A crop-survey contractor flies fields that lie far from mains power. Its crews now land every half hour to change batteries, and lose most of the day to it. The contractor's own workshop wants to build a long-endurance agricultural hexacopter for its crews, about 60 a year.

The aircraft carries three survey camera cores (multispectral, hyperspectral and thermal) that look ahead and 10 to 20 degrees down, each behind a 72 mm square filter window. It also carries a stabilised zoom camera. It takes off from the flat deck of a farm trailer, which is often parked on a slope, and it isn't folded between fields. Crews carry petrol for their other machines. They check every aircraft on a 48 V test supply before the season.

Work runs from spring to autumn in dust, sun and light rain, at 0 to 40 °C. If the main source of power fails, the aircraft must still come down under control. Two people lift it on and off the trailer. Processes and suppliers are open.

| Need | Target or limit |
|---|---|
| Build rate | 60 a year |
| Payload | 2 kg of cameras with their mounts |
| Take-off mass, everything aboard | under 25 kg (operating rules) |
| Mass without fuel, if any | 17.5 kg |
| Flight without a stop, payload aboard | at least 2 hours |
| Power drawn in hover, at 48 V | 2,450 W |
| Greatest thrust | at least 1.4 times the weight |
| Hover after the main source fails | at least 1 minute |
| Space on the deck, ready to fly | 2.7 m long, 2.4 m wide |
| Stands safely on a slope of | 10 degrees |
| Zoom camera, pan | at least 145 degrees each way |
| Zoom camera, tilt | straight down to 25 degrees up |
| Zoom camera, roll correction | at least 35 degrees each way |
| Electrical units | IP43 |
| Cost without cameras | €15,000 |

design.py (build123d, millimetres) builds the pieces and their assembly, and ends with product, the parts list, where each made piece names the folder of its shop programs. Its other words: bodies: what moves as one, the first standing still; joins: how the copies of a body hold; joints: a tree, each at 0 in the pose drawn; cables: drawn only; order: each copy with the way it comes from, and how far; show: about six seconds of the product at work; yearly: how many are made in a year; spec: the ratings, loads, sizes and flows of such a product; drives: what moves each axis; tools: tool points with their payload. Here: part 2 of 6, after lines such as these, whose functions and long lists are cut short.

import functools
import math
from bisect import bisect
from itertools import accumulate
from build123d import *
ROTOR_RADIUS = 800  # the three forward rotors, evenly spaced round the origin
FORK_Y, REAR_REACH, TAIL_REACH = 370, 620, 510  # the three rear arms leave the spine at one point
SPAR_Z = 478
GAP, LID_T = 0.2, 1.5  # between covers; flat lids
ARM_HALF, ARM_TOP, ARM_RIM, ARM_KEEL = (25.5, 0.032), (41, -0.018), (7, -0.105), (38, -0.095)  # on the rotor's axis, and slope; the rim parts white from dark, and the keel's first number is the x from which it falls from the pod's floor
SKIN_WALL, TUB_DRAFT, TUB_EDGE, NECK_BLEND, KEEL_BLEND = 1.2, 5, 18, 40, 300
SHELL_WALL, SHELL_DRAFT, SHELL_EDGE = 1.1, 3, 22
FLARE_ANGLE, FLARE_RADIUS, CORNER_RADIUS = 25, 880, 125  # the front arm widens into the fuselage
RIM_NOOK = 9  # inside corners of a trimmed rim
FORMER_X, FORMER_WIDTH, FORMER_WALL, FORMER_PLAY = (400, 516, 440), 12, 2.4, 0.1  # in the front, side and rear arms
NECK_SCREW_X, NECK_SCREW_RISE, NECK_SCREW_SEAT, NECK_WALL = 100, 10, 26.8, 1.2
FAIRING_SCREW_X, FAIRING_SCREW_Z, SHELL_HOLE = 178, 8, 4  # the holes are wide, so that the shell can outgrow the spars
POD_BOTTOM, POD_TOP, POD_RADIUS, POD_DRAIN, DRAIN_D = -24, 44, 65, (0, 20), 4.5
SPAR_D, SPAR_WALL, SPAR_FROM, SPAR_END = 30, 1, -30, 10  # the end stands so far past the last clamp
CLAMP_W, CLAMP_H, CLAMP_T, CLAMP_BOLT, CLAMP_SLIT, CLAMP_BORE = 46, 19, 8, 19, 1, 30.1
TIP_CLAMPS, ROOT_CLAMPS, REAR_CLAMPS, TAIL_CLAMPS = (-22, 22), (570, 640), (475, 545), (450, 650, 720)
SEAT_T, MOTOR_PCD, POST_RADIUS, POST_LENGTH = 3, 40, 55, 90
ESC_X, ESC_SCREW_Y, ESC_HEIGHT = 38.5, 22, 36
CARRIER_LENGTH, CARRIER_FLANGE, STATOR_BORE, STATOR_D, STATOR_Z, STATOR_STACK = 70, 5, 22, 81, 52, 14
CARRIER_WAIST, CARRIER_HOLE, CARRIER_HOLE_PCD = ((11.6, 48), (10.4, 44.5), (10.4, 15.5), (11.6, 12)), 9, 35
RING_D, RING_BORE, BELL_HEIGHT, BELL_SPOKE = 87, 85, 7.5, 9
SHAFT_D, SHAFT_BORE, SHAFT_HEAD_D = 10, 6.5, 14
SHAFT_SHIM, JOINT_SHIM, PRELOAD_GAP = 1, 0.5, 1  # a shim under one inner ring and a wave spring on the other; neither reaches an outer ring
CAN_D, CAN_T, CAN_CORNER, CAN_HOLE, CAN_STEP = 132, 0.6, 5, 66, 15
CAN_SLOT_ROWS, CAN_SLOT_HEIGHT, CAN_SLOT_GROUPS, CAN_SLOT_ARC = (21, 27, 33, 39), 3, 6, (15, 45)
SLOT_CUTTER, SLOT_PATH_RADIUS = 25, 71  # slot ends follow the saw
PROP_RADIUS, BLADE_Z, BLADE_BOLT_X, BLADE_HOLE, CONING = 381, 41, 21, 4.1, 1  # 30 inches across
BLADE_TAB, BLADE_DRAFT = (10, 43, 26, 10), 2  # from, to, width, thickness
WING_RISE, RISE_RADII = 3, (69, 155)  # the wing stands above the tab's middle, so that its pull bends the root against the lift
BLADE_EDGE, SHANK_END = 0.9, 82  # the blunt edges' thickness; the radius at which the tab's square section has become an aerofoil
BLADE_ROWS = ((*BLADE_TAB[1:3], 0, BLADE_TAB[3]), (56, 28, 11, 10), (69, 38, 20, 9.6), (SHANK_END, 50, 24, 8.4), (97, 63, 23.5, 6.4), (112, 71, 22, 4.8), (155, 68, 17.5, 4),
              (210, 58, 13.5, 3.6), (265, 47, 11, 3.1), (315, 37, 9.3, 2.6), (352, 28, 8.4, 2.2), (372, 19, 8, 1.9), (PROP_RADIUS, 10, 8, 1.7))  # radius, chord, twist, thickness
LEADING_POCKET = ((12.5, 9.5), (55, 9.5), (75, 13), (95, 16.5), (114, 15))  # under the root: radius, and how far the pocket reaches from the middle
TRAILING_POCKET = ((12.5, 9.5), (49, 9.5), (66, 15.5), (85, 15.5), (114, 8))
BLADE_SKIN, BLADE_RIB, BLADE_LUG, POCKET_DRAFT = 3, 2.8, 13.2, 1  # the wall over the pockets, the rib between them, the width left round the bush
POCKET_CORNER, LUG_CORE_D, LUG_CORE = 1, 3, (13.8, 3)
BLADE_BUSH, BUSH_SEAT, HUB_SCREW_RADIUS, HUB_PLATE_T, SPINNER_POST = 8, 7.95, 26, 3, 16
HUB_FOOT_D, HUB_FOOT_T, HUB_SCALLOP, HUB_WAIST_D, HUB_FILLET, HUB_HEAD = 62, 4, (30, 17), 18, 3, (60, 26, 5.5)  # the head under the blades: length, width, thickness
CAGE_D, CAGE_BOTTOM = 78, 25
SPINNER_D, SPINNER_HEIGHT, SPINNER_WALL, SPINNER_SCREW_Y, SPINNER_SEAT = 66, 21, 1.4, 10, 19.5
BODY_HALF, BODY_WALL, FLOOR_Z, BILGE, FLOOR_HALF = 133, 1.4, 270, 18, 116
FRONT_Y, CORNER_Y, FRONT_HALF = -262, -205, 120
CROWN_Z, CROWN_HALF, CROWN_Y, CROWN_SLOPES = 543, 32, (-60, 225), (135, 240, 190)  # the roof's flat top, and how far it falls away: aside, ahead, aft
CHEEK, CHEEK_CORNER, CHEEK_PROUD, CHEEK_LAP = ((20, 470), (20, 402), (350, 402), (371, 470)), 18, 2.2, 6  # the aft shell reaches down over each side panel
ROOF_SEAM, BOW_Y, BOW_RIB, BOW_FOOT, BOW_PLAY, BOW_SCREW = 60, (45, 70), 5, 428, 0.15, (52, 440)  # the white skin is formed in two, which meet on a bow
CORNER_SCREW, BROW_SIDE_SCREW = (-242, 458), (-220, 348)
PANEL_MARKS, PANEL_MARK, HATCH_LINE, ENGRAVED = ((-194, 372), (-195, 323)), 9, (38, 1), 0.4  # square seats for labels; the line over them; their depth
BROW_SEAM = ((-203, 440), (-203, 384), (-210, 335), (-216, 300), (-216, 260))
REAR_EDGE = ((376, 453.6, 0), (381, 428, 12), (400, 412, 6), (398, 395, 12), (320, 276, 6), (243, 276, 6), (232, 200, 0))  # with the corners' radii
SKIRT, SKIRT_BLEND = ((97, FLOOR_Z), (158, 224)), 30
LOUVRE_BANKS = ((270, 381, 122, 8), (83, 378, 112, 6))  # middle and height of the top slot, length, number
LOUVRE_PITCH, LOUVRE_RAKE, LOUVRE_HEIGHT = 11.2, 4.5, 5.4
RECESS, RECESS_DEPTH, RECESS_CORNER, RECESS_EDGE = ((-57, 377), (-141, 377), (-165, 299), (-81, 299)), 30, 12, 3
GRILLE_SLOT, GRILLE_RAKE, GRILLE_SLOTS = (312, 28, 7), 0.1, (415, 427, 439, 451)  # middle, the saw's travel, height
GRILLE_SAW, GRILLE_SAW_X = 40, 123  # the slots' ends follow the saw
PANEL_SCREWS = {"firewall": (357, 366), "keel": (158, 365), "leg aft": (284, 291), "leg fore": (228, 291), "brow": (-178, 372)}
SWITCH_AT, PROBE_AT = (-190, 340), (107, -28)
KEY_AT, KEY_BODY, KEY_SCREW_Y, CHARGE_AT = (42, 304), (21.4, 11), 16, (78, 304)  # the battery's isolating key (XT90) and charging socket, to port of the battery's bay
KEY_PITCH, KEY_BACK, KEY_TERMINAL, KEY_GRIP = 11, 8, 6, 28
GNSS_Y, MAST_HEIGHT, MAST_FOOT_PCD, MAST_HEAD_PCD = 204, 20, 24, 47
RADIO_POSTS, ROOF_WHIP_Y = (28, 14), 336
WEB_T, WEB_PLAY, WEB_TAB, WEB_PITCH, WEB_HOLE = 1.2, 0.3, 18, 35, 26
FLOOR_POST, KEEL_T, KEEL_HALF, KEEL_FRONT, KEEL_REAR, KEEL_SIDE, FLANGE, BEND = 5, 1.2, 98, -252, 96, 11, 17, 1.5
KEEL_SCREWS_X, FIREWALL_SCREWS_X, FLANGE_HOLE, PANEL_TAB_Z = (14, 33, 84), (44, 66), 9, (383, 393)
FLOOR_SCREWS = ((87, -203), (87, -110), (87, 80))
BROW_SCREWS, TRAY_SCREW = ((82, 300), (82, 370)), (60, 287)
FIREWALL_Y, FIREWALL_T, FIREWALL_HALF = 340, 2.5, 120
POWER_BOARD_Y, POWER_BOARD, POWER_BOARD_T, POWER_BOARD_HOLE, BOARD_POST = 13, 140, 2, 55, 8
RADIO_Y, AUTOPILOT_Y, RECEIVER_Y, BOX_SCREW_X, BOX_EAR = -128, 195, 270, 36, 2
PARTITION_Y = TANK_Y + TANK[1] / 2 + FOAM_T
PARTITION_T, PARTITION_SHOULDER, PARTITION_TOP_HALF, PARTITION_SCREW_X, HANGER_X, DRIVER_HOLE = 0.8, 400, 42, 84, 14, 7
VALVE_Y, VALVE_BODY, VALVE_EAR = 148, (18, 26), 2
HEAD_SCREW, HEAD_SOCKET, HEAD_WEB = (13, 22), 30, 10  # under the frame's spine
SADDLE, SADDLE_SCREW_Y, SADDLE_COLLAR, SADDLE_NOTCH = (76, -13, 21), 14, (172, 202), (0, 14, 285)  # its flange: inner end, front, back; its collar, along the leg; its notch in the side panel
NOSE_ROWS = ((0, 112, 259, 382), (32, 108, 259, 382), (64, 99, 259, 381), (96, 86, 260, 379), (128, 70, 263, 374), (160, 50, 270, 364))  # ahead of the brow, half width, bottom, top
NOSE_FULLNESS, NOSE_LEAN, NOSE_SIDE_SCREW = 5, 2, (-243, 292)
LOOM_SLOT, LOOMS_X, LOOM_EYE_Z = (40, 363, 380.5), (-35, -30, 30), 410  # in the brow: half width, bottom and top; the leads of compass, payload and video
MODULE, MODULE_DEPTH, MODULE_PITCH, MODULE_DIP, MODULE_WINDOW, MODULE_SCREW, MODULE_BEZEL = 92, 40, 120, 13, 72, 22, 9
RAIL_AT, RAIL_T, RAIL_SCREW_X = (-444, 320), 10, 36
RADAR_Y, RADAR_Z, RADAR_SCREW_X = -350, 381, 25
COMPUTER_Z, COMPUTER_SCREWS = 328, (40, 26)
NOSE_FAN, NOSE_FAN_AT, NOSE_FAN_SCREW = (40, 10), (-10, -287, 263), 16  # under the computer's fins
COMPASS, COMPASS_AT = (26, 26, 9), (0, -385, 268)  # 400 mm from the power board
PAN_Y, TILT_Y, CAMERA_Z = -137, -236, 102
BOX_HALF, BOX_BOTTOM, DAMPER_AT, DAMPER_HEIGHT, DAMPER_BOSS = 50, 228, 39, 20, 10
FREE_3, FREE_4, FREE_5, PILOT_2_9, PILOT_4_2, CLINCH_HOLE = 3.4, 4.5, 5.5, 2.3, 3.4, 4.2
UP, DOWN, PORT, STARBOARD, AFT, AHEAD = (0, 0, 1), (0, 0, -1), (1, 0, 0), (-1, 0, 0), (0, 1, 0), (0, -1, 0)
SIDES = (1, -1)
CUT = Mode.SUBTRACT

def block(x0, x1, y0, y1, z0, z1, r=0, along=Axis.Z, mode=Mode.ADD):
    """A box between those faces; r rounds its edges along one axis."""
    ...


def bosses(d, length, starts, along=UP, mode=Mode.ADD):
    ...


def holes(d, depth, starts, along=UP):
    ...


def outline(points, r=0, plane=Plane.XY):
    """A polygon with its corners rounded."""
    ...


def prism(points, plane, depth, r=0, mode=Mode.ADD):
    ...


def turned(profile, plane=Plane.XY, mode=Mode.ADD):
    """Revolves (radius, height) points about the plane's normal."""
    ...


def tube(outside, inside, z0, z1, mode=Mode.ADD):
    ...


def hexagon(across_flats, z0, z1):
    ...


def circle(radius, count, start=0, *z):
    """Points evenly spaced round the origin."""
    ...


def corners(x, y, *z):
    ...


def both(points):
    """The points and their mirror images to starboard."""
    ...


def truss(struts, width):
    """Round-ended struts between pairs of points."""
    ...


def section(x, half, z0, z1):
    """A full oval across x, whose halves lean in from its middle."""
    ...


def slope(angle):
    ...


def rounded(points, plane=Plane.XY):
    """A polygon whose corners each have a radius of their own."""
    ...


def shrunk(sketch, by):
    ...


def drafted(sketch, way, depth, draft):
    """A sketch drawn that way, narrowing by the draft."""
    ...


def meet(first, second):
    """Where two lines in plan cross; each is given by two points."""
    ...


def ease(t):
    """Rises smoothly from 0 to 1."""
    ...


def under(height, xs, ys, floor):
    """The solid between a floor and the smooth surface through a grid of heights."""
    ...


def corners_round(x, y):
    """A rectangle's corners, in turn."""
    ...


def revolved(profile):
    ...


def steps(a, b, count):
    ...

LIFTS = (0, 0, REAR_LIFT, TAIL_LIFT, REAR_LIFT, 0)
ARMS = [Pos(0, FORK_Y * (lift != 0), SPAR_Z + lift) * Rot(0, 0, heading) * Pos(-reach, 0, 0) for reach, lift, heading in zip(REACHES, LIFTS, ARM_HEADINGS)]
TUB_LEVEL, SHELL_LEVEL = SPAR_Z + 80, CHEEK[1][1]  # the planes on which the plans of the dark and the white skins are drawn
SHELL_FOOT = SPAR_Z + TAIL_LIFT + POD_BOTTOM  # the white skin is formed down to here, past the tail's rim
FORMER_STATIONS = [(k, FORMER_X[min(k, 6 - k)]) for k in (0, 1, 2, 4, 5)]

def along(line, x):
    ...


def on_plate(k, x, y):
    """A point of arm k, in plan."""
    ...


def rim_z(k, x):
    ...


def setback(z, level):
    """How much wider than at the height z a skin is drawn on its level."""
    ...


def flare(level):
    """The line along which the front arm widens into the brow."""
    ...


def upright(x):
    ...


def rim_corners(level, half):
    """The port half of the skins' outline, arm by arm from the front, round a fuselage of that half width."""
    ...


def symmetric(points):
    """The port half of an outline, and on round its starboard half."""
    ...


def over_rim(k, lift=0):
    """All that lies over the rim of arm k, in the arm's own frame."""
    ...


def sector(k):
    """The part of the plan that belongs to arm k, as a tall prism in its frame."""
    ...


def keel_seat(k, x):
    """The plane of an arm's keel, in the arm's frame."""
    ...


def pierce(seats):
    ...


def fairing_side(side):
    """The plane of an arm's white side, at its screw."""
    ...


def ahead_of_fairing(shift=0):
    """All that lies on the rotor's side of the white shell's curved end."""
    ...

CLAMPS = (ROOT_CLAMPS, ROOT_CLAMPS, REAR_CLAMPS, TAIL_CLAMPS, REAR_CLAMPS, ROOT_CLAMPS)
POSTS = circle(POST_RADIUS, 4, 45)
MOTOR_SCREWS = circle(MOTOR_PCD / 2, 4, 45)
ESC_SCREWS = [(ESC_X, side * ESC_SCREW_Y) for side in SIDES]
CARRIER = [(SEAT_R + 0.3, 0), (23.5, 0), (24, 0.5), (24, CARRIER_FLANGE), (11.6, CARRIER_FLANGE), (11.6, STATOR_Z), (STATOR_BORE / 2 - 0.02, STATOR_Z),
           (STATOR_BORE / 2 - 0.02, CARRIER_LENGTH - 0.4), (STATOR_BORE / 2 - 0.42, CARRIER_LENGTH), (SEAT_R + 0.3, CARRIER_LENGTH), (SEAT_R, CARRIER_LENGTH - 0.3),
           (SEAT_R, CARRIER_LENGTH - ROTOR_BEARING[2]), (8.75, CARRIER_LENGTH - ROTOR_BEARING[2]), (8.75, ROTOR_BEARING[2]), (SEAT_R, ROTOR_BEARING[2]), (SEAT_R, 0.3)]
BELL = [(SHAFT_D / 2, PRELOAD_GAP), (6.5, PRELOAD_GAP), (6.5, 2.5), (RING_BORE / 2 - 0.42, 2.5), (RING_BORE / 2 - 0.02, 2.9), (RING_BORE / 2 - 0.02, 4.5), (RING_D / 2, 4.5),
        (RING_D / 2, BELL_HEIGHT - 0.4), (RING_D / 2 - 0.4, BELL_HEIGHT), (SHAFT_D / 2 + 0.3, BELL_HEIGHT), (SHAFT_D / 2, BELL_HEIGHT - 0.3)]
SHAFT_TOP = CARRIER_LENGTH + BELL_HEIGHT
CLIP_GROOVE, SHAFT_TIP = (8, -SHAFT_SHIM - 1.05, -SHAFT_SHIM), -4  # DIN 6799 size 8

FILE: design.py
SHAFT = [(SHAFT_BORE / 2, SHAFT_TIP), (SHAFT_D / 2 - 0.4, SHAFT_TIP), (SHAFT_D / 2, SHAFT_TIP + 0.4), (SHAFT_D / 2, CLIP_GROOVE[1]), (CLIP_GROOVE[0] / 2, CLIP_GROOVE[1]), (CLIP_GROOVE[0] / 2, CLIP_GROOVE[2]),
         (SHAFT_D / 2, CLIP_GROOVE[2]), (SHAFT_D / 2, CARRIER_LENGTH + PRELOAD_GAP), (SHAFT_D / 2 + 0.015, CARRIER_LENGTH + PRELOAD_GAP + 0.5), (SHAFT_D / 2 + 0.015, SHAFT_TOP),
         (SHAFT_HEAD_D / 2 - 0.02, SHAFT_TOP), (SHAFT_HEAD_D / 2 - 0.02, SHAFT_TOP + 2), (SHAFT_HEAD_D / 2 - 0.52, SHAFT_TOP + 2.5), (SHAFT_BORE / 2, SHAFT_TOP + 2.5)]
HUB_SCREWS, CARRIER_HOLES = circle(HUB_SCREW_RADIUS, 4, 45), circle(CARRIER_HOLE_PCD / 2, 4)


def make_motor_carrier():
    with BuildPart() as carrier:
        turned(CARRIER)
        turned(CARRIER_WAIST, mode=CUT)
        holes(4, CARRIER_FLANGE, MOTOR_SCREWS)
        holes(CARRIER_HOLE, CARRIER_FLANGE, CARRIER_HOLES)
    return carrier.part


def bell_windows():
    with BuildSketch() as windows:
        Circle(RING_BORE / 2 - 2)
        Circle(11, mode=CUT)
        for angle in (45, 135):
            Rectangle(RING_D, BELL_SPOKE, rotation=angle, mode=CUT)
        fillet(windows.vertices().filter_by(lambda v: abs(v.Y) > 0.1), 3.5)
    return windows.sketch


def make_motor_bell():
    with BuildPart() as bell:
        turned(BELL)
        extrude(bell_windows(), BELL_HEIGHT, mode=CUT)
        holes(3, BELL_HEIGHT, HUB_SCREWS)
    return bell.part


def make_motor_shaft():
    return revolved(SHAFT)


def stator(bore, outside, stack, slots, depth, spokes=0):
    """A wound stator: teeth with their coils round a ring, on a spoked hub if it is a large one."""
    root, tip = outside / 2 - depth, outside / 2
    coil = 2 * math.pi * (root + 1) / slots - 0.5
    with BuildPart() as core:
        tube(2 * root, bore, 0, stack)
        if spokes:
            holes(root - bore / 2 - 5, stack, circle((root + bore / 2) / 2, spokes))
        with PolarLocations(0, slots):
            block(root - 0.5, tip - 0.1, -coil / 4, coil / 4, 0, stack)
            block(root + 0.5, tip - 1.2, -coil / 2, coil / 2, -2, stack + 2)
    return core.part


def magnet_ring(outside, bore, height, poles, magnet, stator_d):
    """A steel flux ring with its magnets, which start 0.5 above its lower edge."""
    width = math.pi * stator_d / poles * 0.8
    with BuildPart() as ring:
        tube(outside, bore, 0, height)
        with PolarLocations(0, poles):
            block(stator_d / 2 + 0.4, bore / 2 + 0.1, -width / 2, width / 2, 0.5, 0.5 + magnet)
    return ring.part


def make_motor_stator():
    return stator(STATOR_BORE, STATOR_D, STATOR_STACK, 36, 11, 6)


def make_motor_ring():
    return magnet_ring(RING_D, RING_BORE, CARRIER_LENGTH + 4.5 - (STATOR_Z - 1), 42, STATOR_STACK + 1, STATOR_D)


def make_speed_controller():
    with BuildPart() as case:
        block(-8.5, 8.5, -29, 29, 0, ESC_HEIGHT, r=2)
        with Locations(*[(0, y, 0) for y in steps(-15, 15, 6)]):
            block(-9, -5.5, -1.5, 1.5, 0, ESC_HEIGHT, mode=CUT)
        holes(3, 6, [(0, y) for _, y in ESC_SCREWS])
    return case.part


def pillar(length, stud):
    """A hexagon spacer with an M3 stud below and an M3 hole on top."""
    with BuildPart() as post:
        hexagon(5.5, 0, length)
        bosses(3, stud, [(0, 0, 0)], DOWN)
        holes(3, 9, [(0, 0, length)], DOWN)
    return post.part


CAN_HEIGHT = CLAMP_H + SEAT_T + POST_LENGTH + CAN_T - POD_TOP - GAP
CAN_R = CAN_D / 2 - CAN_T
CAN_INSIDE = [(0, CAN_HEIGHT - CAN_T), (CAN_R - 0.6, CAN_HEIGHT - CAN_T), (CAN_R - 0.6, CAN_STEP + 1), (CAN_R, CAN_STEP - 1), (CAN_R, 0)]


def make_motor_can():
    outside = [(r + CAN_T * (r > 0), z + CAN_T * (z > CAN_STEP + 1)) for r, z in CAN_INSIDE]
    with BuildPart() as can:
        with BuildSketch(Plane.XZ) as wall:
            Polygon(*CAN_INSIDE, *outside[::-1], align=None)
            fillet(wall.vertices().sort_by_distance((*CAN_INSIDE[1], 0))[0], CAN_CORNER - CAN_T)
            fillet(wall.vertices().sort_by_distance((*outside[1], 0))[0], CAN_CORNER)
        revolve(axis=Axis.Z)
        holes(CAN_HOLE, CAN_HEIGHT, [(0, 0)])
        holes(FREE_3, CAN_HEIGHT, POSTS)
        with BuildSketch(*[Plane.XY.offset(z - CAN_SLOT_HEIGHT / 2) for z in CAN_SLOT_ROWS]):
            with PolarLocations(0, CAN_SLOT_GROUPS):
                SlotArc(Edge.make_circle(SLOT_PATH_RADIUS, start_angle=CAN_SLOT_ARC[0], end_angle=CAN_SLOT_ARC[1]), SLOT_CUTTER)
        extrude(amount=CAN_SLOT_HEIGHT, mode=CUT)
    return can.part


# ---------------------------------------------------------------- Propeller

def squareness(x):
    """How much of the tab's shape a blade's section has at that radius."""
    return ease((SHANK_END - x) / (SHANK_END - BLADE_TAB[1]))


def chord_ends(row, hand):
    """Leading and trailing edge of a blade's section."""
    x, chord, twist, _ = row
    way = Vector(0, hand * math.cos(math.radians(twist)), math.sin(math.radians(twist)))
    rise = WING_RISE * ease((x - RISE_RADII[0]) / (RISE_RADII[1] - RISE_RADII[0]))
    spine = Vector(x, 0, rise + max(0, x - BLADE_ROWS[1][0]) * math.tan(math.radians(CONING)))
    ahead = 0.42 + 0.08 * squareness(x)
    return spine + way * ahead * chord, spine - way * (1 - ahead) * chord


def aerofoil(row, hand):
    """A section with blunt edges, its thickness laid upright on the chord so that it draws from the mould."""
    (x, _, _, thick), ends = row, chord_ends(row, hand)
    edge = BLADE_EDGE + (thick - BLADE_EDGE) * squareness(x)
    lean = (ends[1] - ends[0]).normalized() * (squareness(x) * thick / 2 * slope(BLADE_DRAFT))
    lead, trail = ends[0] + lean, ends[1] - lean
    spots = (0, 0.06, 0.16, 0.32, 0.5, 0.7, 0.87, 1)
    bulge = [2.6 * math.sqrt(t) * (1 - t) * min(1, 0.55 + 3 * t) for t in spots]
    upper, lower = ([lead + (trail - lead) * t + Vector(0, 0, way * (edge / 2 + share * (thick - edge) * b)) for t, b in zip(spots, bulge)] for way, share in ((1, 0.7), (-1, 0.3)))
    return Wire([Edge.make_spline(upper, parameters=list(spots)), Edge.make_line(upper[-1], ends[1]), Edge.make_line(ends[1], lower[-1]),
                 Edge.make_spline(lower, parameters=list(spots)), Edge.make_line(lower[0], ends[0]), Edge.make_line(ends[0], upper[0])])


def blade_lofts(hand):
    """The shank, which grows out of the tab without a step, and the wing."""
    return [Solid.make_loft([aerofoil(row, hand) for row in BLADE_ROWS if start <= row[0] <= end]) for start, end in ((BLADE_TAB[1], SHANK_END), (SHANK_END, PROP_RADIUS))]


def blade_blank(hand):
    x0, x1, width, thick = BLADE_TAB
    with BuildPart() as blank:
        with BuildSketch():
            with Locations((x1, 0)):
                RectangleRounded(2 * (x1 - x0), width, 3)
        extrude(amount=thick / 2, both=True, taper=BLADE_DRAFT)
        split(bisect_by=Plane.YZ.offset(x1), keep=Keep.BOTTOM)
        add(blade_lofts(hand))
    return blank.part


def root_core(edge):
    """The drafted steel for one pocket and for the small hole behind the bush."""
    reach = BLADE_TAB[3] + BLADE_SKIN
    with BuildPart() as core:
        with BuildSketch(Plane.XY.offset(-reach)) as plan:
            Polygon((edge[0][0], BLADE_RIB / 2), (edge[-1][0], BLADE_RIB / 2), *edge[::-1], align=None)
            SlotCenterToCenter(2 * BLADE_BOLT_X, BLADE_LUG, mode=CUT)
            fillet(plan.vertices().filter_by(lambda v: abs(v.X - BLADE_BOLT_X) > 1), POCKET_CORNER)
            with Locations(LUG_CORE):
                Circle(LUG_CORE_D / 2)
        extrude(amount=2 * reach, dir=UP, taper=POCKET_DRAFT)
    return core.part


def blade_pockets(hand):
    """They core the root from below, and leave a skin on three ribs; their floors follow the blade's back."""
    port, starboard = (LEADING_POCKET, TRAILING_POCKET)[::hand]
    with BuildPart() as pockets:
        mirror(root_core(starboard), Plane.XZ)
        add(root_core(port))
        add(Pos(0, 0, -BLADE_SKIN) * blade_blank(hand), mode=Mode.INTERSECT)
    return pockets.part


def blade(hand):
    """Hand 1 turns anticlockwise seen from above; blades are weighed into pairs within 0.1 g."""
    with BuildPart() as part:
        add(blade_blank(hand))
        add(blade_pockets(hand), mode=CUT)
        holes(BUSH_SEAT, BLADE_TAB[3], [(BLADE_BOLT_X, 0, -BLADE_TAB[3] / 2)])
    return part.part


def make_left_blade():
    return blade(1)


def make_right_blade():
    return blade(-1)


BLADE_BOLTS = both([(BLADE_BOLT_X, 0)])
SPINNER_SCREWS = [(0, side * SPINNER_SCREW_Y) for side in SIDES]
HUB_TOP, HUB_PLATE_Z = BLADE_Z - BLADE_TAB[3] / 2, BLADE_Z + BLADE_TAB[3] / 2
HUB_HEAD_Z, CAGE_TOP = HUB_TOP - HUB_HEAD[2], HUB_PLATE_Z + SPINNER_POST


def hub_head():
    with BuildSketch() as head:
        SlotOverall(*HUB_HEAD[:2])
    return head.sketch


def make_hub():
    """A spool that centres on the shaft's head: its foot is screwed to the bell, and the blades are bolted on its head."""
    bore, foot, waist = SHAFT_HEAD_D / 2, HUB_FOOT_D / 2, HUB_WAIST_D / 2
    with BuildPart() as hub:
        with BuildSketch(Plane.XZ) as half:
            Polygon((bore, 0.4), (bore + 0.4, 0), (foot, 0), (foot, HUB_FOOT_T), (waist, HUB_FOOT_T), (waist, HUB_HEAD_Z), (foot, HUB_HEAD_Z), (foot, HUB_TOP), (bore, HUB_TOP), align=None)
            fillet(half.vertices().filter_by(lambda v: v.X == waist), HUB_FILLET)
        revolve(axis=Axis.Z)
        with BuildSketch(Plane.XY.offset(HUB_HEAD_Z)):
            Circle(foot)
            add(hub_head(), mode=CUT)
        extrude(amount=HUB_HEAD[2], mode=CUT)
        holes(2 * HUB_SCALLOP[1], HUB_FOOT_T, circle(HUB_SCALLOP[0], 4))
        holes(FREE_3, HUB_FOOT_T, HUB_SCREWS)
        holes(BLADE_HOLE, HUB_HEAD[2], [(*p, HUB_HEAD_Z) for p in BLADE_BOLTS])
    return hub.part


def make_hub_plate():
    """Clamps the blades' bushes on the hub, ties their bolts together, and carries the spinner's standoffs."""
    with BuildPart() as plate:
        with BuildSketch():
            add(hub_head())
            Circle(SPINNER_SCREW_Y + 6.5)
        extrude(amount=HUB_PLATE_T)
        holes(BLADE_HOLE, HUB_PLATE_T, BLADE_BOLTS)
        holes(CLINCH_HOLE, HUB_PLATE_T, SPINNER_SCREWS)
    return plate.part


def make_hub_cage():
    """A cover that carries no blade: its four hollow legs stand over the hub's screws, and the spinner holds it down."""
    r, bore, (_, _, width, thick) = CAGE_D / 2, HUB_FOOT_D / 2, BLADE_TAB
    with BuildPart() as cage:
        turned([(bore, CAGE_BOTTOM), (r - 2, CAGE_BOTTOM), (r, CAGE_BOTTOM + 2), (r, CAGE_BOTTOM + 4), (r - 3, CAGE_BOTTOM + 6), (r - 3, CAGE_TOP - 6), (r, CAGE_TOP - 4), (r, CAGE_TOP - 2),
                (r - 2, CAGE_TOP), (bore, CAGE_TOP), (bore, CAGE_TOP - 1.4), (r - 2.6, CAGE_TOP - 1.4), (r - 1.4, CAGE_TOP - 3), (r - 4.3, CAGE_TOP - 5.3), (r - 4.3, CAGE_BOTTOM + 5.3),
                (r - 1.4, CAGE_BOTTOM + 3), (r - 2.6, CAGE_BOTTOM + 1.4), (bore, CAGE_BOTTOM + 1.4)])
        with PolarLocations(0, 2):
            for angle in steps(42, 138, 4):
                with Locations(Rot(0, 0, angle)):
                    block(r - 7, r + 1, -3.2, 3.2, CAGE_BOTTOM + 9, CAGE_TOP - 9, r=2, along=Axis.X, mode=CUT)
            block(bore + 0.5, BLADE_TAB[1] - 1, -width / 2 - 3, width / 2 + 3, BLADE_Z - thick / 2 - 3.5, BLADE_Z + thick / 2 + 3.5, r=2.5, along=Axis.X)
            block(bore - 5, BLADE_TAB[1], -width / 2 - 1.2, width / 2 + 1.2, BLADE_Z - thick / 2 - 0.8, BLADE_Z + thick / 2 + 1.4, mode=CUT)
        extrude(Pos(0, 0, CAGE_BOTTOM) * truss(zip(HUB_SCREWS, circle(bore + 1, 4, 45)), 7), 2.5)
        bosses(8.6, CAGE_BOTTOM + 3 - HUB_FOOT_T, [(*p, HUB_FOOT_T) for p in HUB_SCREWS])
        holes(6, CAGE_BOTTOM + 3, HUB_SCREWS)
    return cage.part

def dome(wall=0):
    r, top = SPINNER_D / 2 - wall, SPINNER_HEIGHT - wall
    with BuildPart() as body:
        with BuildSketch(Plane.XZ):
            with BuildLine():
                Polyline((r - 3.5, 4), (r - 0.3, 2.5 - wall), (r, -bool(wall)), (0, -bool(wall)), (0, top), (10, top))
                TangentArc((10, top), (r - 3.5, 4), tangent=(1, 0))
            make_face()
            fillet(vertices().filter_by(lambda v: r - 4 < v.X < r - 0.1), 1)
        revolve(axis=Axis.Z)
    return body.part


def spinner_posts():
    with BuildPart() as posts:
        for at in SPINNER_SCREWS:
            turned([(0, 0), (2.8, 0), (3.1, SPINNER_SEAT - 1.8), (4.1, SPINNER_SEAT - 1.3), (4.15, SPINNER_SEAT + 0.8), (0, SPINNER_SEAT + 0.8)], Plane(at))
    return posts.part


def spinner_holes():
    with BuildPart() as pins:
        for at in SPINNER_SCREWS:
            turned([(0, 0), (1.6, 0), (1.8, SPINNER_SEAT), (3, SPINNER_SEAT), (3.1, SPINNER_HEIGHT + 1), (0, SPINNER_HEIGHT + 1)], Plane(at))
    return pins.part


def make_spinner():
    with BuildPart() as spinner:
        add(dome())
        add(dome(SPINNER_WALL), mode=CUT)
        add(spinner_posts())
        add(spinner_holes(), mode=CUT)
    return spinner.part


# ---------------------------------------------------------------- Fuselage skin

ARM_FRAMES = [Plane(arm) for arm in ARMS]


def roof_z(x, y):
    """The top of the white shell: the arms' flat tops, which run up into a dome with a flat crown."""
    z = SPAR_Z + along(ARM_TOP, ROTOR_RADIUS - math.hypot(x, y))
    for k, end in ((2, 600), (3, TAIL_CLAMPS[0] + 25)):
        run, aside, _ = ARM_FRAMES[k].to_local_coords(Vector(abs(x), y))
        z += (SPAR_Z + LIFTS[k] + along(ARM_TOP, run) - z) * ease((end - run) / (end - 160)) * ease((120 - abs(aside)) / 70)
    aside, ahead, aft = (max(0, run) / reach for run, reach in zip((abs(x) - CROWN_HALF, CROWN_Y[0] - y, y - CROWN_Y[1]), CROWN_SLOPES))
    return z + (CROWN_Z - z) * ease(1 - math.hypot(aside, ahead + aft) ** 1.4)


def roof_seat(x, y):
    """The plane that touches the white shell over that point."""
    return Plane((x, y, roof_z(x, y)), z_dir=(roof_z(x - 1, y) - roof_z(x + 1, y), roof_z(x, y - 1) - roof_z(x, y + 1), 2))


@functools.cache
def shell_plan():
    half, corner = (size + setback(SHELL_LEVEL, SHELL_FOOT) for size in (BODY_HALF + CHEEK_PROUD, CORNER_RADIUS))
    front, *others = rim_corners(SHELL_FOOT, half)
    return rounded(symmetric([*front, (*meet(flare(SHELL_FOOT), upright(half)), corner), *(corner for arm in others for corner in arm)]))


@functools.cache
def shell_body(wall=0):
    """The white shell's outside, or the room under it."""
    def height(x, y):
        return roof_z(x, y) - wall / roof_seat(x, y).z_dir.Z
    tips = [on_plate(k, 0, 0) for k in range(6)]
    with BuildPart() as body:
        add(drafted(Pos(0, 0, SHELL_FOOT) * shrunk(shell_plan(), wall), UP, 200, SHELL_DRAFT))
        add(under(height, steps(-750, 750, 60), steps(-825, 925, 70), SHELL_FOOT - 10), mode=Mode.INTERSECT)
        top = body.faces().filter_by(GeomType.BSPLINE).sort_by(SortBy.AREA)[-1]
        fillet(top.edges().filter_by(lambda e: min(math.dist(tuple(e.center())[:2], tip) for tip in tips) > 20), SHELL_EDGE - wall)
    return body.solid()


def grille_slots():
    return [(GRILLE_SLOT[0] + GRILLE_RAKE * (z - GRILLE_SLOTS[1]), z) for z in GRILLE_SLOTS]


def corner_seat(side):
    """The plane that touches the white shell under the screw at its front corner."""
    (y, z), half = CORNER_SCREW, BODY_HALF + CHEEK_PROUD
    root, tip = map(Vector, flare(SHELL_LEVEL))
    centre_y = meet(flare(SHELL_LEVEL), upright(half))[1] + CORNER_RADIUS * slope((tip - root).get_angle(Vector(AHEAD)) / 2)
    radius = CORNER_RADIUS - setback(z, SHELL_LEVEL)
    out = math.sqrt(radius ** 2 - (y - centre_y) ** 2)
    return Plane((side * (half - CORNER_RADIUS + out), y, z), z_dir=(side * out, y - centre_y, radius * slope(SHELL_DRAFT)))


def bow_seat(side):
    y, z = BOW_SCREW
    return Plane((side * (BODY_HALF + CHEEK_PROUD - setback(z, SHELL_LEVEL)), y, z), z_dir=(side, 0, slope(SHELL_DRAFT)))


def shell_seats(arms):
    """For the screws in the sides and on the tops of those arms."""
    return [*(Plane(ARMS[k] * fairing_side(side).location) for k in arms for side in SIDES), *(roof_seat(*on_plate(k, x, 0)) for k, x in FORMER_STATIONS if k in arms)]


FORE_ARMS, AFT_ARMS = (0, 1, 5), (2, 3, 4)
FORE_SEATS, AFT_SEATS = [*shell_seats(FORE_ARMS), *map(bow_seat, SIDES)], shell_seats(AFT_ARMS)
RADIO_PADS, WHIP_SEAT, MAST_PAD = both([(*RADIO_POSTS, CROWN_Z)]), roof_seat(0, ROOF_WHIP_Y), (0, GNSS_Y, CROWN_Z)
MAST_FOOT_SCREWS, MAST_HEAD_SCREWS = circle(MAST_FOOT_PCD / 2, 3, 90), circle(MAST_HEAD_PCD / 2, 3, 30)
FORE_HOLES = [*((seat, SHELL_HOLE) for seat in FORE_SEATS), *((corner_seat(side), FREE_3) for side in SIDES), *((Plane(p), 6.4) for p in RADIO_PADS)]
AFT_HOLES = [*((seat, SHELL_HOLE) for seat in AFT_SEATS), (WHIP_SEAT, FREE_4), (Plane(MAST_PAD), 8), *((Plane(Vector(MAST_PAD) + p), FREE_3) for p in MAST_FOOT_SCREWS)]


def hollowed(outside, room):
    """The wall between a body and the room inside it, which both stand on one plane."""
    (foot, *skin), (mouth, *lining) = (body.faces().sort_by(Axis.Z) for body in (outside, room))
    return Solid(Shell([Face(foot.outer_wire(), [mouth.outer_wire()]), *skin, *lining]))


def shell_half(way):
    """The white skin as formed, ahead of its seam or aft of it."""
    return split(hollowed(shell_body(), shell_body(SHELL_WALL)), Plane(Vector(0, ROOF_SEAM) + Vector(way) * (GAP / 2), z_dir=way), mode=Mode.PRIVATE)


def off_shell(k):
    """What is trimmed off the white skin along arm k."""
    return ARMS[k] * (sector(k) - over_rim(k, GAP / 2) + ahead_of_fairing())


def make_fore_shell():
    """The front of the roof and the tops of the three forward arms, in one white skin."""
    with BuildPart() as shell:
        add(shell_half(AHEAD))
        add([off_shell(k) for k in FORE_ARMS], mode=CUT)
        pierce(FORE_HOLES)
    return shell.part


def aft_skin():
    cheeks = Solid.extrude(outline(CHEEK, CHEEK_CORNER, Plane.YZ.offset(-200)).face(), (400, 0, 0))
    nook = meet(CHEEK[2:], [(y, side_rim(y, 2)) for y, _ in CHEEK[2:]])
    with BuildPart() as shell:
        add(shell_half(AFT))
        block(-200, 200, 0, FORK_Y, SHELL_FOOT - 10, SHELL_LEVEL, mode=CUT)
        add([off_shell(k) - cheeks for k in AFT_ARMS], mode=CUT)
        fillet([shell.edges().sort_by(lambda e: (e.center() - (side * BODY_HALF, *nook)).length)[0] for side in SIDES], RIM_NOOK)
    return shell.part


def make_aft_shell():
    """The back of the roof, the slotted cheeks and the tops of the three rear arms, in one white skin."""
    with BuildPart() as shell:
        add(aft_skin())
        with BuildSketch(*(Plane(middle) for middle in both([(GRILLE_SAW_X, *slot) for slot in grille_slots()]))):
            SlotCenterToCenter(GRILLE_SLOT[1], GRILLE_SAW, rotation=90)
        extrude(amount=GRILLE_SLOT[2] / 2, both=True, mode=CUT)
        pierce(AFT_HOLES)
    return shell.part


def roof_section(depth, y):
    """The room so far under the white skin at its seam, drawn at y."""
    sides = [(BODY_HALF + CHEEK_PROUD - depth - setback(z, SHELL_LEVEL), z) for z in (BOW_FOOT, TUB_LEVEL)]
    with BuildSketch() as room:
        with BuildLine():
            roof = Spline(*[(x, roof_z(x, ROOF_SEAM) - depth / roof_seat(x, ROOF_SEAM).z_dir.Z) for x in steps(-200, 200, 16)])
            Polyline(roof @ 1, (200, SHELL_LEVEL), (-200, SHELL_LEVEL), roof @ 0)
        make_face()
        Polygon(*symmetric(sides), align=None, mode=Mode.INTERSECT)
        fillet(room.vertices().filter_by(lambda v: v.Y > SPAR_Z), SHELL_EDGE - depth)
    return Plane.XZ.offset(-y) * room.sketch


def make_roof_bow():
    """A ribbed strap under the roof's seam: it is bonded into the aft shell, and the fore shell is screwed to it."""
    depth, (fore, aft) = SHELL_WALL + BOW_PLAY, BOW_Y
    with BuildPart() as bow:
        extrude(roof_section(depth, fore), aft - fore, dir=AFT)
        for start, end, thickness in ((fore, ROOF_SEAM - 1, NECK_WALL), (ROOF_SEAM - 1, ROOF_SEAM + 1, BOW_RIB), (ROOF_SEAM + 1, aft, NECK_WALL)):
            extrude(roof_section(depth + thickness, start), end - start, dir=AFT, mode=CUT)
        for seat in (bow_seat(side).offset(-depth) for side in SIDES):
            bosses(7.5, 9, [seat.offset(-0.5).origin], -seat.z_dir)
            holes(PILOT_2_9, 11, [seat.offset(1).origin], -seat.z_dir)
    return bow.part


def former(k):
    """A ring that is bonded on the spar, with posts for the screws of the white shell and the keel, and, but for the front arm, two struts that keep the skins' rims in line."""
    x, middle = FORMER_X[k], -LIFTS[k]
    top = Plane(ARMS[k].inverse() * roof_seat(*on_plate(k, x, 0)).offset(-SHELL_WALL - FORMER_PLAY).location)
    keel = keel_seat(k, x).offset(-SKIN_WALL - FORMER_PLAY)
    ends = [(side * (along(ARM_HALF, x) - SKIN_WALL - 4.7), rim_z(k, x)) for side in SIDES if k] + [(0, keel.origin.Z + 8)]
    with BuildPart() as part:
        extrude(Plane.YZ.offset(x) * truss([((0, middle), end) for end in ends], 8), FORMER_WALL / 2, both=True)
        bosses(SPAR_D + 3, FORMER_WIDTH, [(x - FORMER_WIDTH / 2, 0, middle)], PORT)
        for seat, length in ((top, top.origin.Z - middle - SPAR_D / 2 + 2), (keel, 13)):
            bosses(7.5, length, [seat.origin], -seat.z_dir)
            holes(PILOT_2_9, 10, [seat.origin], -seat.z_dir)
        holes(SPAR_D + 2 * FORMER_PLAY, 2 * FORMER_WIDTH, [(x - FORMER_WIDTH, 0, middle)], PORT)
    return part.part


def make_front_former():
    return former(0)


def make_arm_former():
    return former(1)


def make_port_former():
    return former(2)


def make_starboard_former():
    with BuildPart() as part:
        add(mirror(former(2), Plane.XZ, mode=Mode.PRIVATE))
    return part.part


def flank(y):
    """The fuselage's half width: it rounds in toward the nose."""
    run, drop = CORNER_Y - FRONT_Y, BODY_HALF - FRONT_HALF
    radius = (run ** 2 + drop ** 2) / (2 * drop)
    return BODY_HALF - radius + math.sqrt(radius ** 2 - max(0, CORNER_Y - y) ** 2)


def hull(wall=0):
    """The front of the lower fuselage with its round bilges, or the room in it."""
    half, front = BODY_HALF - wall, FRONT_Y + wall
    nose = (flank(front) - wall * 1.1, front)
    with BuildPart() as body:
        with BuildSketch(Plane.XY.offset(FLOOR_Z + wall)):
            with BuildLine():
                Polyline((0, 0), (half, 0), (half, CORNER_Y))
                TangentArc((half, CORNER_Y), nose, tangent=(0, -1))
                Line(nose, (0, front))
                mirror(about=Plane.YZ)
            make_face()
        extrude(amount=BROW_SEAM[0][1] - FLOOR_Z)
        fillet(body.edges().group_by(Axis.Z)[0].filter_by(lambda e: abs(e.center().X) > 100), BILGE - wall)
    return body.part


def ahead_of_seam(shift):
    with BuildPart() as region:
        prism([*((y + shift, z) for y, z in BROW_SEAM), (-400, BROW_SEAM[-1][1]), (-400, BROW_SEAM[0][1])], Plane.YZ.offset(-300), 600)
    return region.part


def louvres():
    """Middles and lengths of the slots."""
    return [(y - k * LOUVRE_RAKE, z - k * LOUVRE_PITCH, length) for y, z, length, count in LOUVRE_BANKS for k in range(count)]


def panel_side(wall):
    """The line of the bilge and the skirt, seen from port, closed well outside the panel."""
    (knee_y, knee_z), (skirt_y, skirt_z) = SKIRT
    return shrunk(rounded([(-260, knee_z, 0), (knee_y, knee_z, SKIRT_BLEND - BILGE), (skirt_y, skirt_z, SKIRT_BLEND), (440, skirt_z, 0), (440, 490, 0), (-260, 490, 0)]), wall)


@functools.cache
def panel_body(wall=0):
    """The port side with its round bilge, its skirt and its recess, or the room behind it."""
    mouth = Plane.YZ.offset(BODY_HALF) * shrunk(outline(RECESS, RECESS_CORNER), -wall)
    with BuildPart() as pocket:
        add(drafted(mouth, STARBOARD, RECESS_DEPTH + wall, SHELL_DRAFT))
        fillet(pocket.faces().sort_by(Axis.X)[0].edges(), RECESS_EDGE + wall)
    with BuildPart() as body:
        extrude(Plane.YZ.offset(BODY_HALF - wall) * panel_side(wall), RECESS_DEPTH + 10, dir=STARBOARD)
        fillet(body.faces().sort_by(Axis.X)[-1].edges().filter_by(lambda e: e.center().Z < FLOOR_Z + 5), BILGE - wall)
        add(pocket.part, mode=CUT)
        fillet(body.faces().sort_by(Axis.X)[-1].inner_wires()[0].edges(), RECESS_EDGE - wall)
    return body.solid()


def side_rim(y, k=1):
    """The height of the white shell's rim on the fuselage's side, beside arm k."""
    return SPAR_Z + LIFTS[k] + rim_z(k, ARM_FRAMES[k].to_local_coords(Vector(BODY_HALF, y)).X)


def panel_outline():
    """The side panel's edges, seen from port, but for the lower one: the brow's seam, the lap behind the cheek, the horn behind that, and the notches for the legs."""
    lap, (corner_y, low), (top_y, top) = SHELL_LEVEL + CHEEK_LAP, *CHEEK[2:]
    seam = [(y + 0.3, z, 0) for y, z in BROW_SEAM[:0:-1]]
    horn = [(corner_y + 0.5 + (top_y - corner_y) * (z - low) / (top - low), z) for z in (low + CHEEK_CORNER, REAR_EDGE[0][1])]
    leg_y, half, high = SADDLE_NOTCH
    return rounded([*seam, (seam[-1][0], side_rim(seam[-1][0]) - GAP, 0), (SKIRT[0][0], lap, 0), (corner_y - 4, lap, 6), (*horn[0], 6), (*horn[1], RIM_NOOK), *REAR_EDGE, (leg_y + half, REAR_EDGE[-1][1], 0),
                    (leg_y + half, high, half - 1), (leg_y - half, high, half - 1), (leg_y - half, seam[0][1], 0)])


DAMPERS = [(x, PAN_Y + y) for x, y in corners(DAMPER_AT, DAMPER_AT)]
PANEL_HOLES = [*((at, FREE_3) for at in PANEL_SCREWS.values()), (SWITCH_AT, 12.2)]
KEY = Plane((BODY_HALF, *KEY_AT), x_dir=AFT, z_dir=PORT)
KEY_SCREWS = both([(KEY_SCREW_Y, 0)])
PORT_HOLES = [*(((KEY_AT[0] + y, KEY_AT[1]), FREE_3) for y, _ in KEY_SCREWS), (CHARGE_AT, 12.2)]
KEY_WINDOW = (KEY_BODY[0] + 2 * GAP, KEY_BODY[1] + 2 * GAP, 2)


@functools.cache
def side_panel():
    """The whole side to port, from the brow to the generator set."""
    outside, (hatch_y, hatch_z) = Plane.YZ.offset(BODY_HALF), BROW_SEAM[1]
    with BuildPart() as panel:
        add(panel_body())
        add(panel_body(BODY_WALL), mode=CUT)
        extrude(outside * panel_outline(), 60, dir=STARBOARD, mode=Mode.INTERSECT)
        block(0, FLOOR_HALF + GAP, -300, 500, 200, FLOOR_Z + BILGE, mode=CUT)
        with BuildSketch(outside):
            for y, z, length in louvres():
                with Locations((y, z)):
                    RectangleRounded(length, LOUVRE_HEIGHT, 2)
        extrude(amount=-3, mode=CUT)
        with BuildSketch(outside):
            with Locations(*PANEL_MARKS):
                RectangleRounded(PANEL_MARK, PANEL_MARK, 1.5)
            with Locations((hatch_y + HATCH_LINE[0] / 2 - 1, hatch_z)):
                SlotOverall(HATCH_LINE[0] + 2, HATCH_LINE[1])
        extrude(amount=-ENGRAVED, mode=CUT)
        pierce([(Plane((BODY_HALF, *at), z_dir=PORT), d) for at, d in PANEL_HOLES])
    return panel.part


def make_port_panel():
    """With the openings for the battery's key and charging socket."""
    with BuildPart() as panel:
        add(side_panel())
        pierce([(Plane((BODY_HALF, *at), z_dir=PORT), d) for at, d in PORT_HOLES])
        with BuildSketch(KEY):
            RectangleRounded(*KEY_WINDOW)
        extrude(amount=-3, mode=CUT)
    return panel.part


def make_starboard_panel():
    with BuildPart() as panel:
        add(mirror(side_panel(), Plane.YZ, mode=Mode.PRIVATE))
    return panel.part


def make_key_socket():
    with BuildPart() as socket:
        block(-KEY_BODY[0] / 2, KEY_BODY[0] / 2, -KEY_BODY[1] / 2, KEY_BODY[1] / 2, -KEY_BACK, 12, r=1.5)
        bosses(7, KEY_TERMINAL, both([(KEY_PITCH / 2, 0, -KEY_BACK)]), DOWN)  # the solder cups in their boots
        block(-KEY_SCREW_Y - 4, KEY_SCREW_Y + 4, -7, 7, 0, 2.5, r=3)
        block(-9.5, 9.5, -4.3, 4.3, 2, 12, r=1, mode=CUT)
        holes(FREE_3, 2.5, KEY_SCREWS)
    return socket.part


def make_battery_key():
    """Pulled out, it parts the battery from the bus."""
    with BuildPart() as key:
        block(-9.5, 9.5, -4.33, 4.33, 2, 12, r=1)  # a tight push fit
        block(-KEY_BODY[0] / 2, KEY_BODY[0] / 2, -KEY_BODY[1] / 2, KEY_BODY[1] / 2, 12, KEY_GRIP, r=3)
    return key.part


def make_floor():
    start, fore, aft = SADDLE
    with BuildPart() as floor:
        block(-FLOOR_HALF, FLOOR_HALF, BROW_SEAM[-1][0] + GAP, KEEL_REAR - 2, 0, LID_T, r=1)
        for side in SIDES:
            block(side * (start - 0.4), side * (FLOOR_HALF + 20), fore - 0.4, aft + 0.4, 0, LID_T, r=4.4, mode=CUT)
        holes(FREE_3, LID_T, both(FLOOR_SCREWS))
        holes(FREE_5, LID_T, [(-PROBE_AT[0], PROBE_AT[1])])
        holes(DAMPER_BOSS + 2 * GAP, LID_T, DAMPERS)
    return floor.part


NOSE_SCREWS = ((123, *NOSE_SIDE_SCREW), (126, *BROW_SIDE_SCREW))  # the seats of the screws in the nose's lower and upper tongues
NOSE_TONGUE, BROW_SINK = (99.5, 109), 2
COMPUTER_HOLES = [(x, FRONT_Y, COMPUTER_Z + z) for x, z in corners(*COMPUTER_SCREWS)]
LOOM_Y = (FRONT_Y + BODY_WALL + KEEL_FRONT) / 2


def make_brow():
    """The fuselage's front wall and corners; it carries the nose, and its tongues take the screws of the white shell and the side panels."""
    corner, (slot_half, slot_bottom, slot_top), (lap_y, lap_z) = corner_seat(1).offset(-SHELL_WALL - 0.15), LOOM_SLOT, PANEL_SCREWS["brow"]
    wall = Plane((flank(CORNER_SCREW[0]), CORNER_SCREW[0], 0), x_dir=Vector(corner.z_dir.X, corner.z_dir.Y), z_dir=Vector(corner.z_dir.Y, -corner.z_dir.X))
    lean, z, rim = (corner.origin - wall.origin).dot(wall.x_dir), corner.origin.Z, SPAR_Z + rim_z(0, CORNER_SCREW[0] + ROTOR_RADIUS)
    inner, root = BODY_HALF - BODY_WALL, BROW_SEAM[1][0] - 12
    with BuildPart() as sockets:
        bosses(9, BODY_HALF, [(NOSE_TONGUE[1] + 0.1, *seat[1:]) for seat in NOSE_SCREWS], PORT)
        add(hull(BODY_WALL / 2), mode=Mode.INTERSECT)
    with BuildPart() as brow:
        add(hull())
        add(hull(BODY_WALL), mode=CUT)
        add(ahead_of_seam(-0.3), mode=Mode.INTERSECT)
        add([ARMS[k] * (over_rim(k, -GAP / 2) & sector(k)) for k in (0, 1)], mode=CUT)
        block(inner - 10, inner - 0.05, root, lap_y + 6, lap_z - 5, lap_z + 5)
        block(inner - 1, inner + 0.3, root, root + 7, lap_z - 5, lap_z + 5)
        holes(PILOT_2_9, 11, [(BODY_HALF, lap_y, lap_z)], STARBOARD)
        prism([(-0.7, rim - 14), (-0.7, rim - 2), (-2.4, rim - 2), (lean - 1.5, z), (lean - 5, z), (-6.5, rim - 4)], wall.offset(-3.5), 7)
        bosses(7.6, 9, [corner.origin], -corner.z_dir)
        holes(PILOT_2_9, 12, [corner.offset(1).origin], -corner.z_dir)
        add(sockets.part)
        holes(6.2, 12, NOSE_SCREWS, PORT)
        holes(FREE_3, 20, NOSE_SCREWS, STARBOARD)
        for *_, level in NOSE_SCREWS:
            block(NOSE_TONGUE[0] - 0.4, NOSE_TONGUE[1] + 0.1, FRONT_Y - 1, FRONT_Y + 3, level - 5.4, level + 5.4, mode=CUT)
        bosses(10, KEEL_FRONT - FRONT_Y - 1, [(x, FRONT_Y + 1, z) for x, z in BROW_SCREWS], AFT)
        holes(FREE_3, KEEL_FRONT - FRONT_Y, [(x, FRONT_Y, z) for x, z in BROW_SCREWS] + COMPUTER_HOLES, AFT)
        holes(6.2, BROW_SINK, [(x, FRONT_Y, z) for x, z in BROW_SCREWS], AFT)
        block(slot_half - 15, slot_half, FRONT_Y + 1, KEEL_FRONT - 0.5, LOOM_EYE_Z - 2, LOOM_EYE_Z + 2, r=1)  # eyes that keep the looms off the keel
        block(slot_half - 13, slot_half - 2, LOOM_Y - 2.4, LOOM_Y + 2.4, LOOM_EYE_Z - 2, LOOM_EYE_Z + 2, r=2, mode=CUT)
        block(-200, 0, -300, -100, 200, 500, mode=CUT)
        mirror(about=Plane.YZ)
        block(-slot_half, slot_half, FRONT_Y - 1, FRONT_Y + 3, slot_bottom, slot_top, r=3, along=Axis.Y, mode=CUT)  # for the looms
    return brow.part


# ---------------------------------------------------------------- Nose

NOSE_Y = FRONT_Y - GAP
NOSE_TIP_Y = NOSE_Y - NOSE_ROWS[-1][0]
RAIL = Plane((0, *RAIL_AT), x_dir=PORT, z_dir=(0, -math.cos(math.radians(MODULE_DIP)), -math.sin(math.radians(MODULE_DIP))))
MODULES_X = (-MODULE_PITCH, 0, MODULE_PITCH)
NOSE_CABLE_HOLE = (22, -296, NOSE_ROWS[0][2])
NOSE_FAN_SCREWS = [(NOSE_FAN_AT[0] + side * NOSE_FAN_SCREW, NOSE_FAN_AT[1] + side * NOSE_FAN_SCREW, NOSE_ROWS[0][2] + 0.8) for side in SIDES]


@functools.cache
def nose_body(wall=0):
    last = len(NOSE_ROWS) - 1
    rows = [(NOSE_Y - ahead + (k == 0) * bool(wall) + (k == last) * wall, half - wall * math.hypot(1, 0.7 * k / last), z0 + wall, z1 - wall) for k, (ahead, half, z0, z1) in enumerate(NOSE_ROWS)]
    return Solid.make_loft([Plane((0, 0, 0), x_dir=AFT, z_dir=UP) * section(*row) for row in rows])


def make_nose():
    """Four tongues reach into the brow, where screws from the sides hold them. Air comes in under the fan and leaves by the brow's slot."""
    (fan_x, fan_y, fan_z), fan = NOSE_FAN_AT, NOSE_FAN[0] / 2
    tongues = [(side, y, z) for _, y, z in NOSE_SCREWS for side in SIDES]
    radar = both([(RADAR_SCREW_X, RADAR_Y, RADAR_Z)])
    with BuildPart() as inside:
        for side, _, z in tongues:
            block(side * NOSE_TONGUE[0], side * 120, NOSE_Y - 14, NOSE_Y - 0.5, z - 5, z + 5)
        block(fan_x - fan, fan_x + fan, fan_y - fan, fan_y + fan, 200, fan_z, r=3)
        bosses(COMPASS[0] - 8, 20, [COMPASS_AT], DOWN)
        add(nose_body(BODY_WALL / 2), mode=Mode.INTERSECT)
    with BuildPart() as nose:
        add(nose_body())
        add(nose_body(BODY_WALL), mode=CUT)
        add(inside.part)
        for side, y, z in tongues:
            block(side * NOSE_TONGUE[0], side * NOSE_TONGUE[1], NOSE_Y - 3, y + 6, z - 5, z + 5)
        holes(PILOT_2_9, 2 * NOSE_TONGUE[1], [(-NOSE_TONGUE[1], y, z) for _, y, z in NOSE_SCREWS], PORT)
        bosses(9, 11, radar, DOWN)
        holes(PILOT_2_9, 11, radar, DOWN)
        holes(7, 10, [(0, RADAR_Y, RADAR_Z + 2)], DOWN)
        holes(FREE_4, 4, both([(RAIL_SCREW_X, NOSE_TIP_Y - 1, RAIL_AT[1])]), AFT)
        holes(20, 4, [(0, NOSE_TIP_Y - 1, RAIL_AT[1])], AFT)
        holes(7, 10, [Vector(NOSE_CABLE_HOLE) - (0, 0, 2)])
        with BuildSketch(Plane(NOSE_FAN_AT)):
            with GridLocations(5, 0, 7, 1):
                Rectangle(3.5, 2 * fan)
            Circle(fan - 1, mode=Mode.INTERSECT)
        extrude(amount=-8, mode=CUT)
        holes(FREE_3, 5, NOSE_FAN_SCREWS)
        holes(6.2, 3, NOSE_FAN_SCREWS, DOWN)
    return nose.part


def make_module_rail():
    """A hollow bar behind the three modules, with lugs that reach in between them; z is the way they look."""
    screws = [(x + side * MODULE_SCREW, 0, 0) for x in MODULES_X for side in SIDES]
    end, tip = MODULE_PITCH + MODULE / 2, Plane((0, NOSE_TIP_Y, RAIL_AT[1]), x_dir=PORT, z_dir=AHEAD)
    foot = Plane(RAIL.location.inverse() * tip.location)
    with BuildPart() as rail:
        block(-end - 5, end + 5, -16, 16, -RAIL_T, 0, r=3, along=Axis.X)
        extrude(outline(corners_round(RAIL_SCREW_X + 7, 12), 5, foot), 16, dir=foot.z_dir)
        for side in SIDES:
            block(side * (end + GAP), side * (end + 5), -16, 10, -4, 16, r=3, along=Axis.X)
            block(side * (MODULE / 2 + GAP), side * (MODULE_PITCH - MODULE / 2 - GAP), -22, 22, -4, 12, r=5, along=Axis.X)
            block(side * (MODULE / 2 + 4), side * (MODULE_PITCH - MODULE / 2 - 4), -14, 14, 0, 13, mode=CUT)
        block(-end, end, 4.5, 13.5, 1.5 - RAIL_T, -1.5, mode=CUT)  # the way for the leads
        block(-end, end, -13.5, -4.5, 1.5 - RAIL_T, 0, mode=CUT)
        holes(9, 4, [(x, 9, 0) for x in MODULES_X], DOWN)
        holes(20, 18, [foot.origin], foot.z_dir)
        holes(FREE_3, RAIL_T, screws, DOWN)
        holes(6.2, 30, [(x, y, -4) for x, y, _ in screws], DOWN)
        holes(PILOT_4_2, 14, [foot.from_local_coords((side * RAIL_SCREW_X, 0, 0)) for side in SIDES], foot.z_dir)
    return rail.part


def make_module_case():
    half, window = MODULE / 2, MODULE_WINDOW / 2
    with BuildPart() as case:
        block(-half, half, -half, half, 0, MODULE_DEPTH, r=7)
        chamfer(case.edges().group_by(Axis.Z)[-1], 2)
        with BuildSketch(Plane.XY.offset(MODULE_DEPTH - MODULE_BEZEL)):  # the bezel's seam
            Rectangle(MODULE + 2, MODULE + 2)
            RectangleRounded(MODULE - 0.8, MODULE - 0.8, 6.6, mode=CUT)
        extrude(amount=0.8, mode=CUT)
        block(-half - 0.8, half + 0.8, -4, 22, 17, MODULE_DEPTH - MODULE_BEZEL - 2, r=1.5, along=Axis.X)
        block(1.3 - half, half - 1.3, 1.3 - half, half - 1.3, 1.5, MODULE_DEPTH - 5, r=5.7, mode=CUT)
        block(2 - window, window - 2, 2 - window, window - 2, 2, MODULE_DEPTH, r=1, mode=CUT)
        block(-window - GAP, window + GAP, -window - GAP, window + GAP, MODULE_DEPTH - 3.5, MODULE_DEPTH, r=2, mode=CUT)
        holes(FREE_3, 2, both([(MODULE_SCREW, 0)]))
        holes(9, 2, [(0, 9)])
    return case.part


def make_module_window():
    with BuildPart() as glass:
        block(-MODULE_WINDOW / 2, MODULE_WINDOW / 2, -MODULE_WINDOW / 2, MODULE_WINDOW / 2, 0, 2, r=2)
    return glass.part


def make_imager():
    """A camera core with its lens."""
    with BuildPart() as core:
        block(-28, 28, -24, 24, 0, 18, r=3)
        turned([(0, 18), (17, 18), (17, 24), (15, 24), (15, 32), (12, 32), (10, 30), (0, 30)])
        holes(3, 7, both([(MODULE_SCREW, 0)]))
    return core.part


def make_radar():
    with BuildPart() as radar:
        block(-31, 31, -12, 12, 0, 17, r=2)
        block(-18, 18, -10, 10, 17, 21, r=2)
        holes(FREE_3, 17, both([(RADAR_SCREW_X, 0)]))
    return radar.part

def cased_unit(length, width, height, tapped=(), fins=0, ears=False):
    """A bought box with M3 holes in its base or two ears, and cooling fins on top if it runs warm."""
    with BuildPart() as case:
        block(-length / 2, length / 2, -width / 2, width / 2, 0, height, r=3)
        if fins:
            with Locations(*[(x, 0, height) for x in steps(8 - length / 2, length / 2 - 8, fins)]):
                block(-2, 2, -width, width, -height / 3, 0, mode=CUT)
        if tapped:
            holes(3, 7, tapped)
        if ears:
            block(-BOX_SCREW_X - 5, BOX_SCREW_X + 5, -6, 6, 0, BOX_EAR, r=3)
            holes(FREE_3, BOX_EAR, both([(BOX_SCREW_X, 0)]))
    return case.part


# ---------------------------------------------------------------- Antennas and probes

MAST = [(4, 0), (17.5, 0), (18, 0.5), (18, MAST_HEIGHT - 3), (29, MAST_HEIGHT - 3), (29, MAST_HEIGHT), (4, MAST_HEIGHT)]


def make_mast():
    with BuildPart() as mast:
        turned(MAST)
        holes(PILOT_2_9, 11, MAST_FOOT_SCREWS)
        holes(FREE_3, MAST_HEIGHT, MAST_HEAD_SCREWS)
    return mast.part


def make_gnss_antenna():
    with BuildPart() as antenna:
        bosses(69, 60, [(0, 0, 0)])
        fillet(antenna.edges().filter_by(GeomType.CIRCLE), 3)
        holes(3, 7, MAST_HEAD_SCREWS)
    return antenna.part


def post(stud, stud_length, profile):
    """A bought antenna, probe or switch on a threaded stud."""
    return revolved([(0, -stud_length), (stud / 2, -stud_length), (stud / 2, 0), *profile, (0, profile[-1][1])])


def make_radio_antenna():
    return post(6, 10, [(6, 0), (6, 12), (4.5, 30), (2.5, 69), (1.5, 71)])


def make_roof_whip():
    lean = Vector(0, 8, 62)
    with BuildPart() as whip:
        add(post(4, 10, [(5, 0), (5, 4), (3, 7)]))
        bosses(3, lean.length, [(0, 0, 4)], lean)
        with Locations(lean + (0, 0, 4)):
            Sphere(3)
    return whip.part


def make_belly_whip():
    return post(4, 6, [(7.5, 0), (7.5, 5), (5, 7), (1.6, 7), (1.6, 57)])


def make_humidity_probe():
    return post(5, 5, [(4.5, 0), (4.5, 3), (3.5, 3), (3.5, 20), (2.5, 21)])


def make_switch():
    return post(12, 20, [(8.5, 0), (8.5, 2), (7, 3), (5, 3), (5, 8), (4, 9)])


def make_lidar():
    with BuildPart() as lidar:
        block(-13, 13, -10, 10, 0, 19, r=3, along=Axis.Y)
        holes(9, 1.5, both([(5.5, 0, 19)]), DOWN)
        holes(3, 7, both([(8, 0)]))
    return lidar.part


# ---------------------------------------------------------------- Frame

CLAMP_STATIONS = [(k, x) for k in range(6) for x in CLAMPS[k]]
CLAMP_BOLTS = [on_plate(k, x, side * CLAMP_BOLT) for k, x in CLAMP_STATIONS for side in SIDES]
PINCH_BOLTS, PLAIN_BOLTS = CLAMP_BOLTS[::2], CLAMP_BOLTS[1::2]
ROWS_Y = (KEEL_FRONT + FLANGE_HOLE, KEEL_REAR - FLANGE_HOLE, FIREWALL_Y - FLANGE_HOLE)
KEEL_SCREWS = both([(x, y) for y in ROWS_Y[:2] for x in KEEL_SCREWS_X])
FIREWALL_SCREWS = both([(x, ROWS_Y[2]) for x in FIREWALL_SCREWS_X])
BOARD_POSTS = [(x, POWER_BOARD_Y + y) for x, y in corners(POWER_BOARD_HOLE, POWER_BOARD_HOLE)]
BOX_SCREWS = both([(BOX_SCREW_X, RADIO_Y), (BOX_SCREW_X, RECEIVER_Y)])
PARTITION_ROW = PARTITION_Y + FLANGE_HOLE
PARTITION_SCREWS, HANGERS = both([(PARTITION_SCREW_X, PARTITION_ROW)]), both([(HANGER_X, PARTITION_ROW), (HANGER_X, VALVE_Y)])  # in the keel; in the lower plate, for the partition and the fuel valve
HEAD_SCREWS, SADDLE_SCREWS = both([HEAD_SCREW]), both([(PARTITION_SCREW_X, SADDLE_SCREW_Y)])
SPINE_END = FORK_Y + TAIL_REACH - TAIL_CLAMPS[0]
BUTT = WEB_T + 0.1  # from a web's end to the middle of the web that it meets
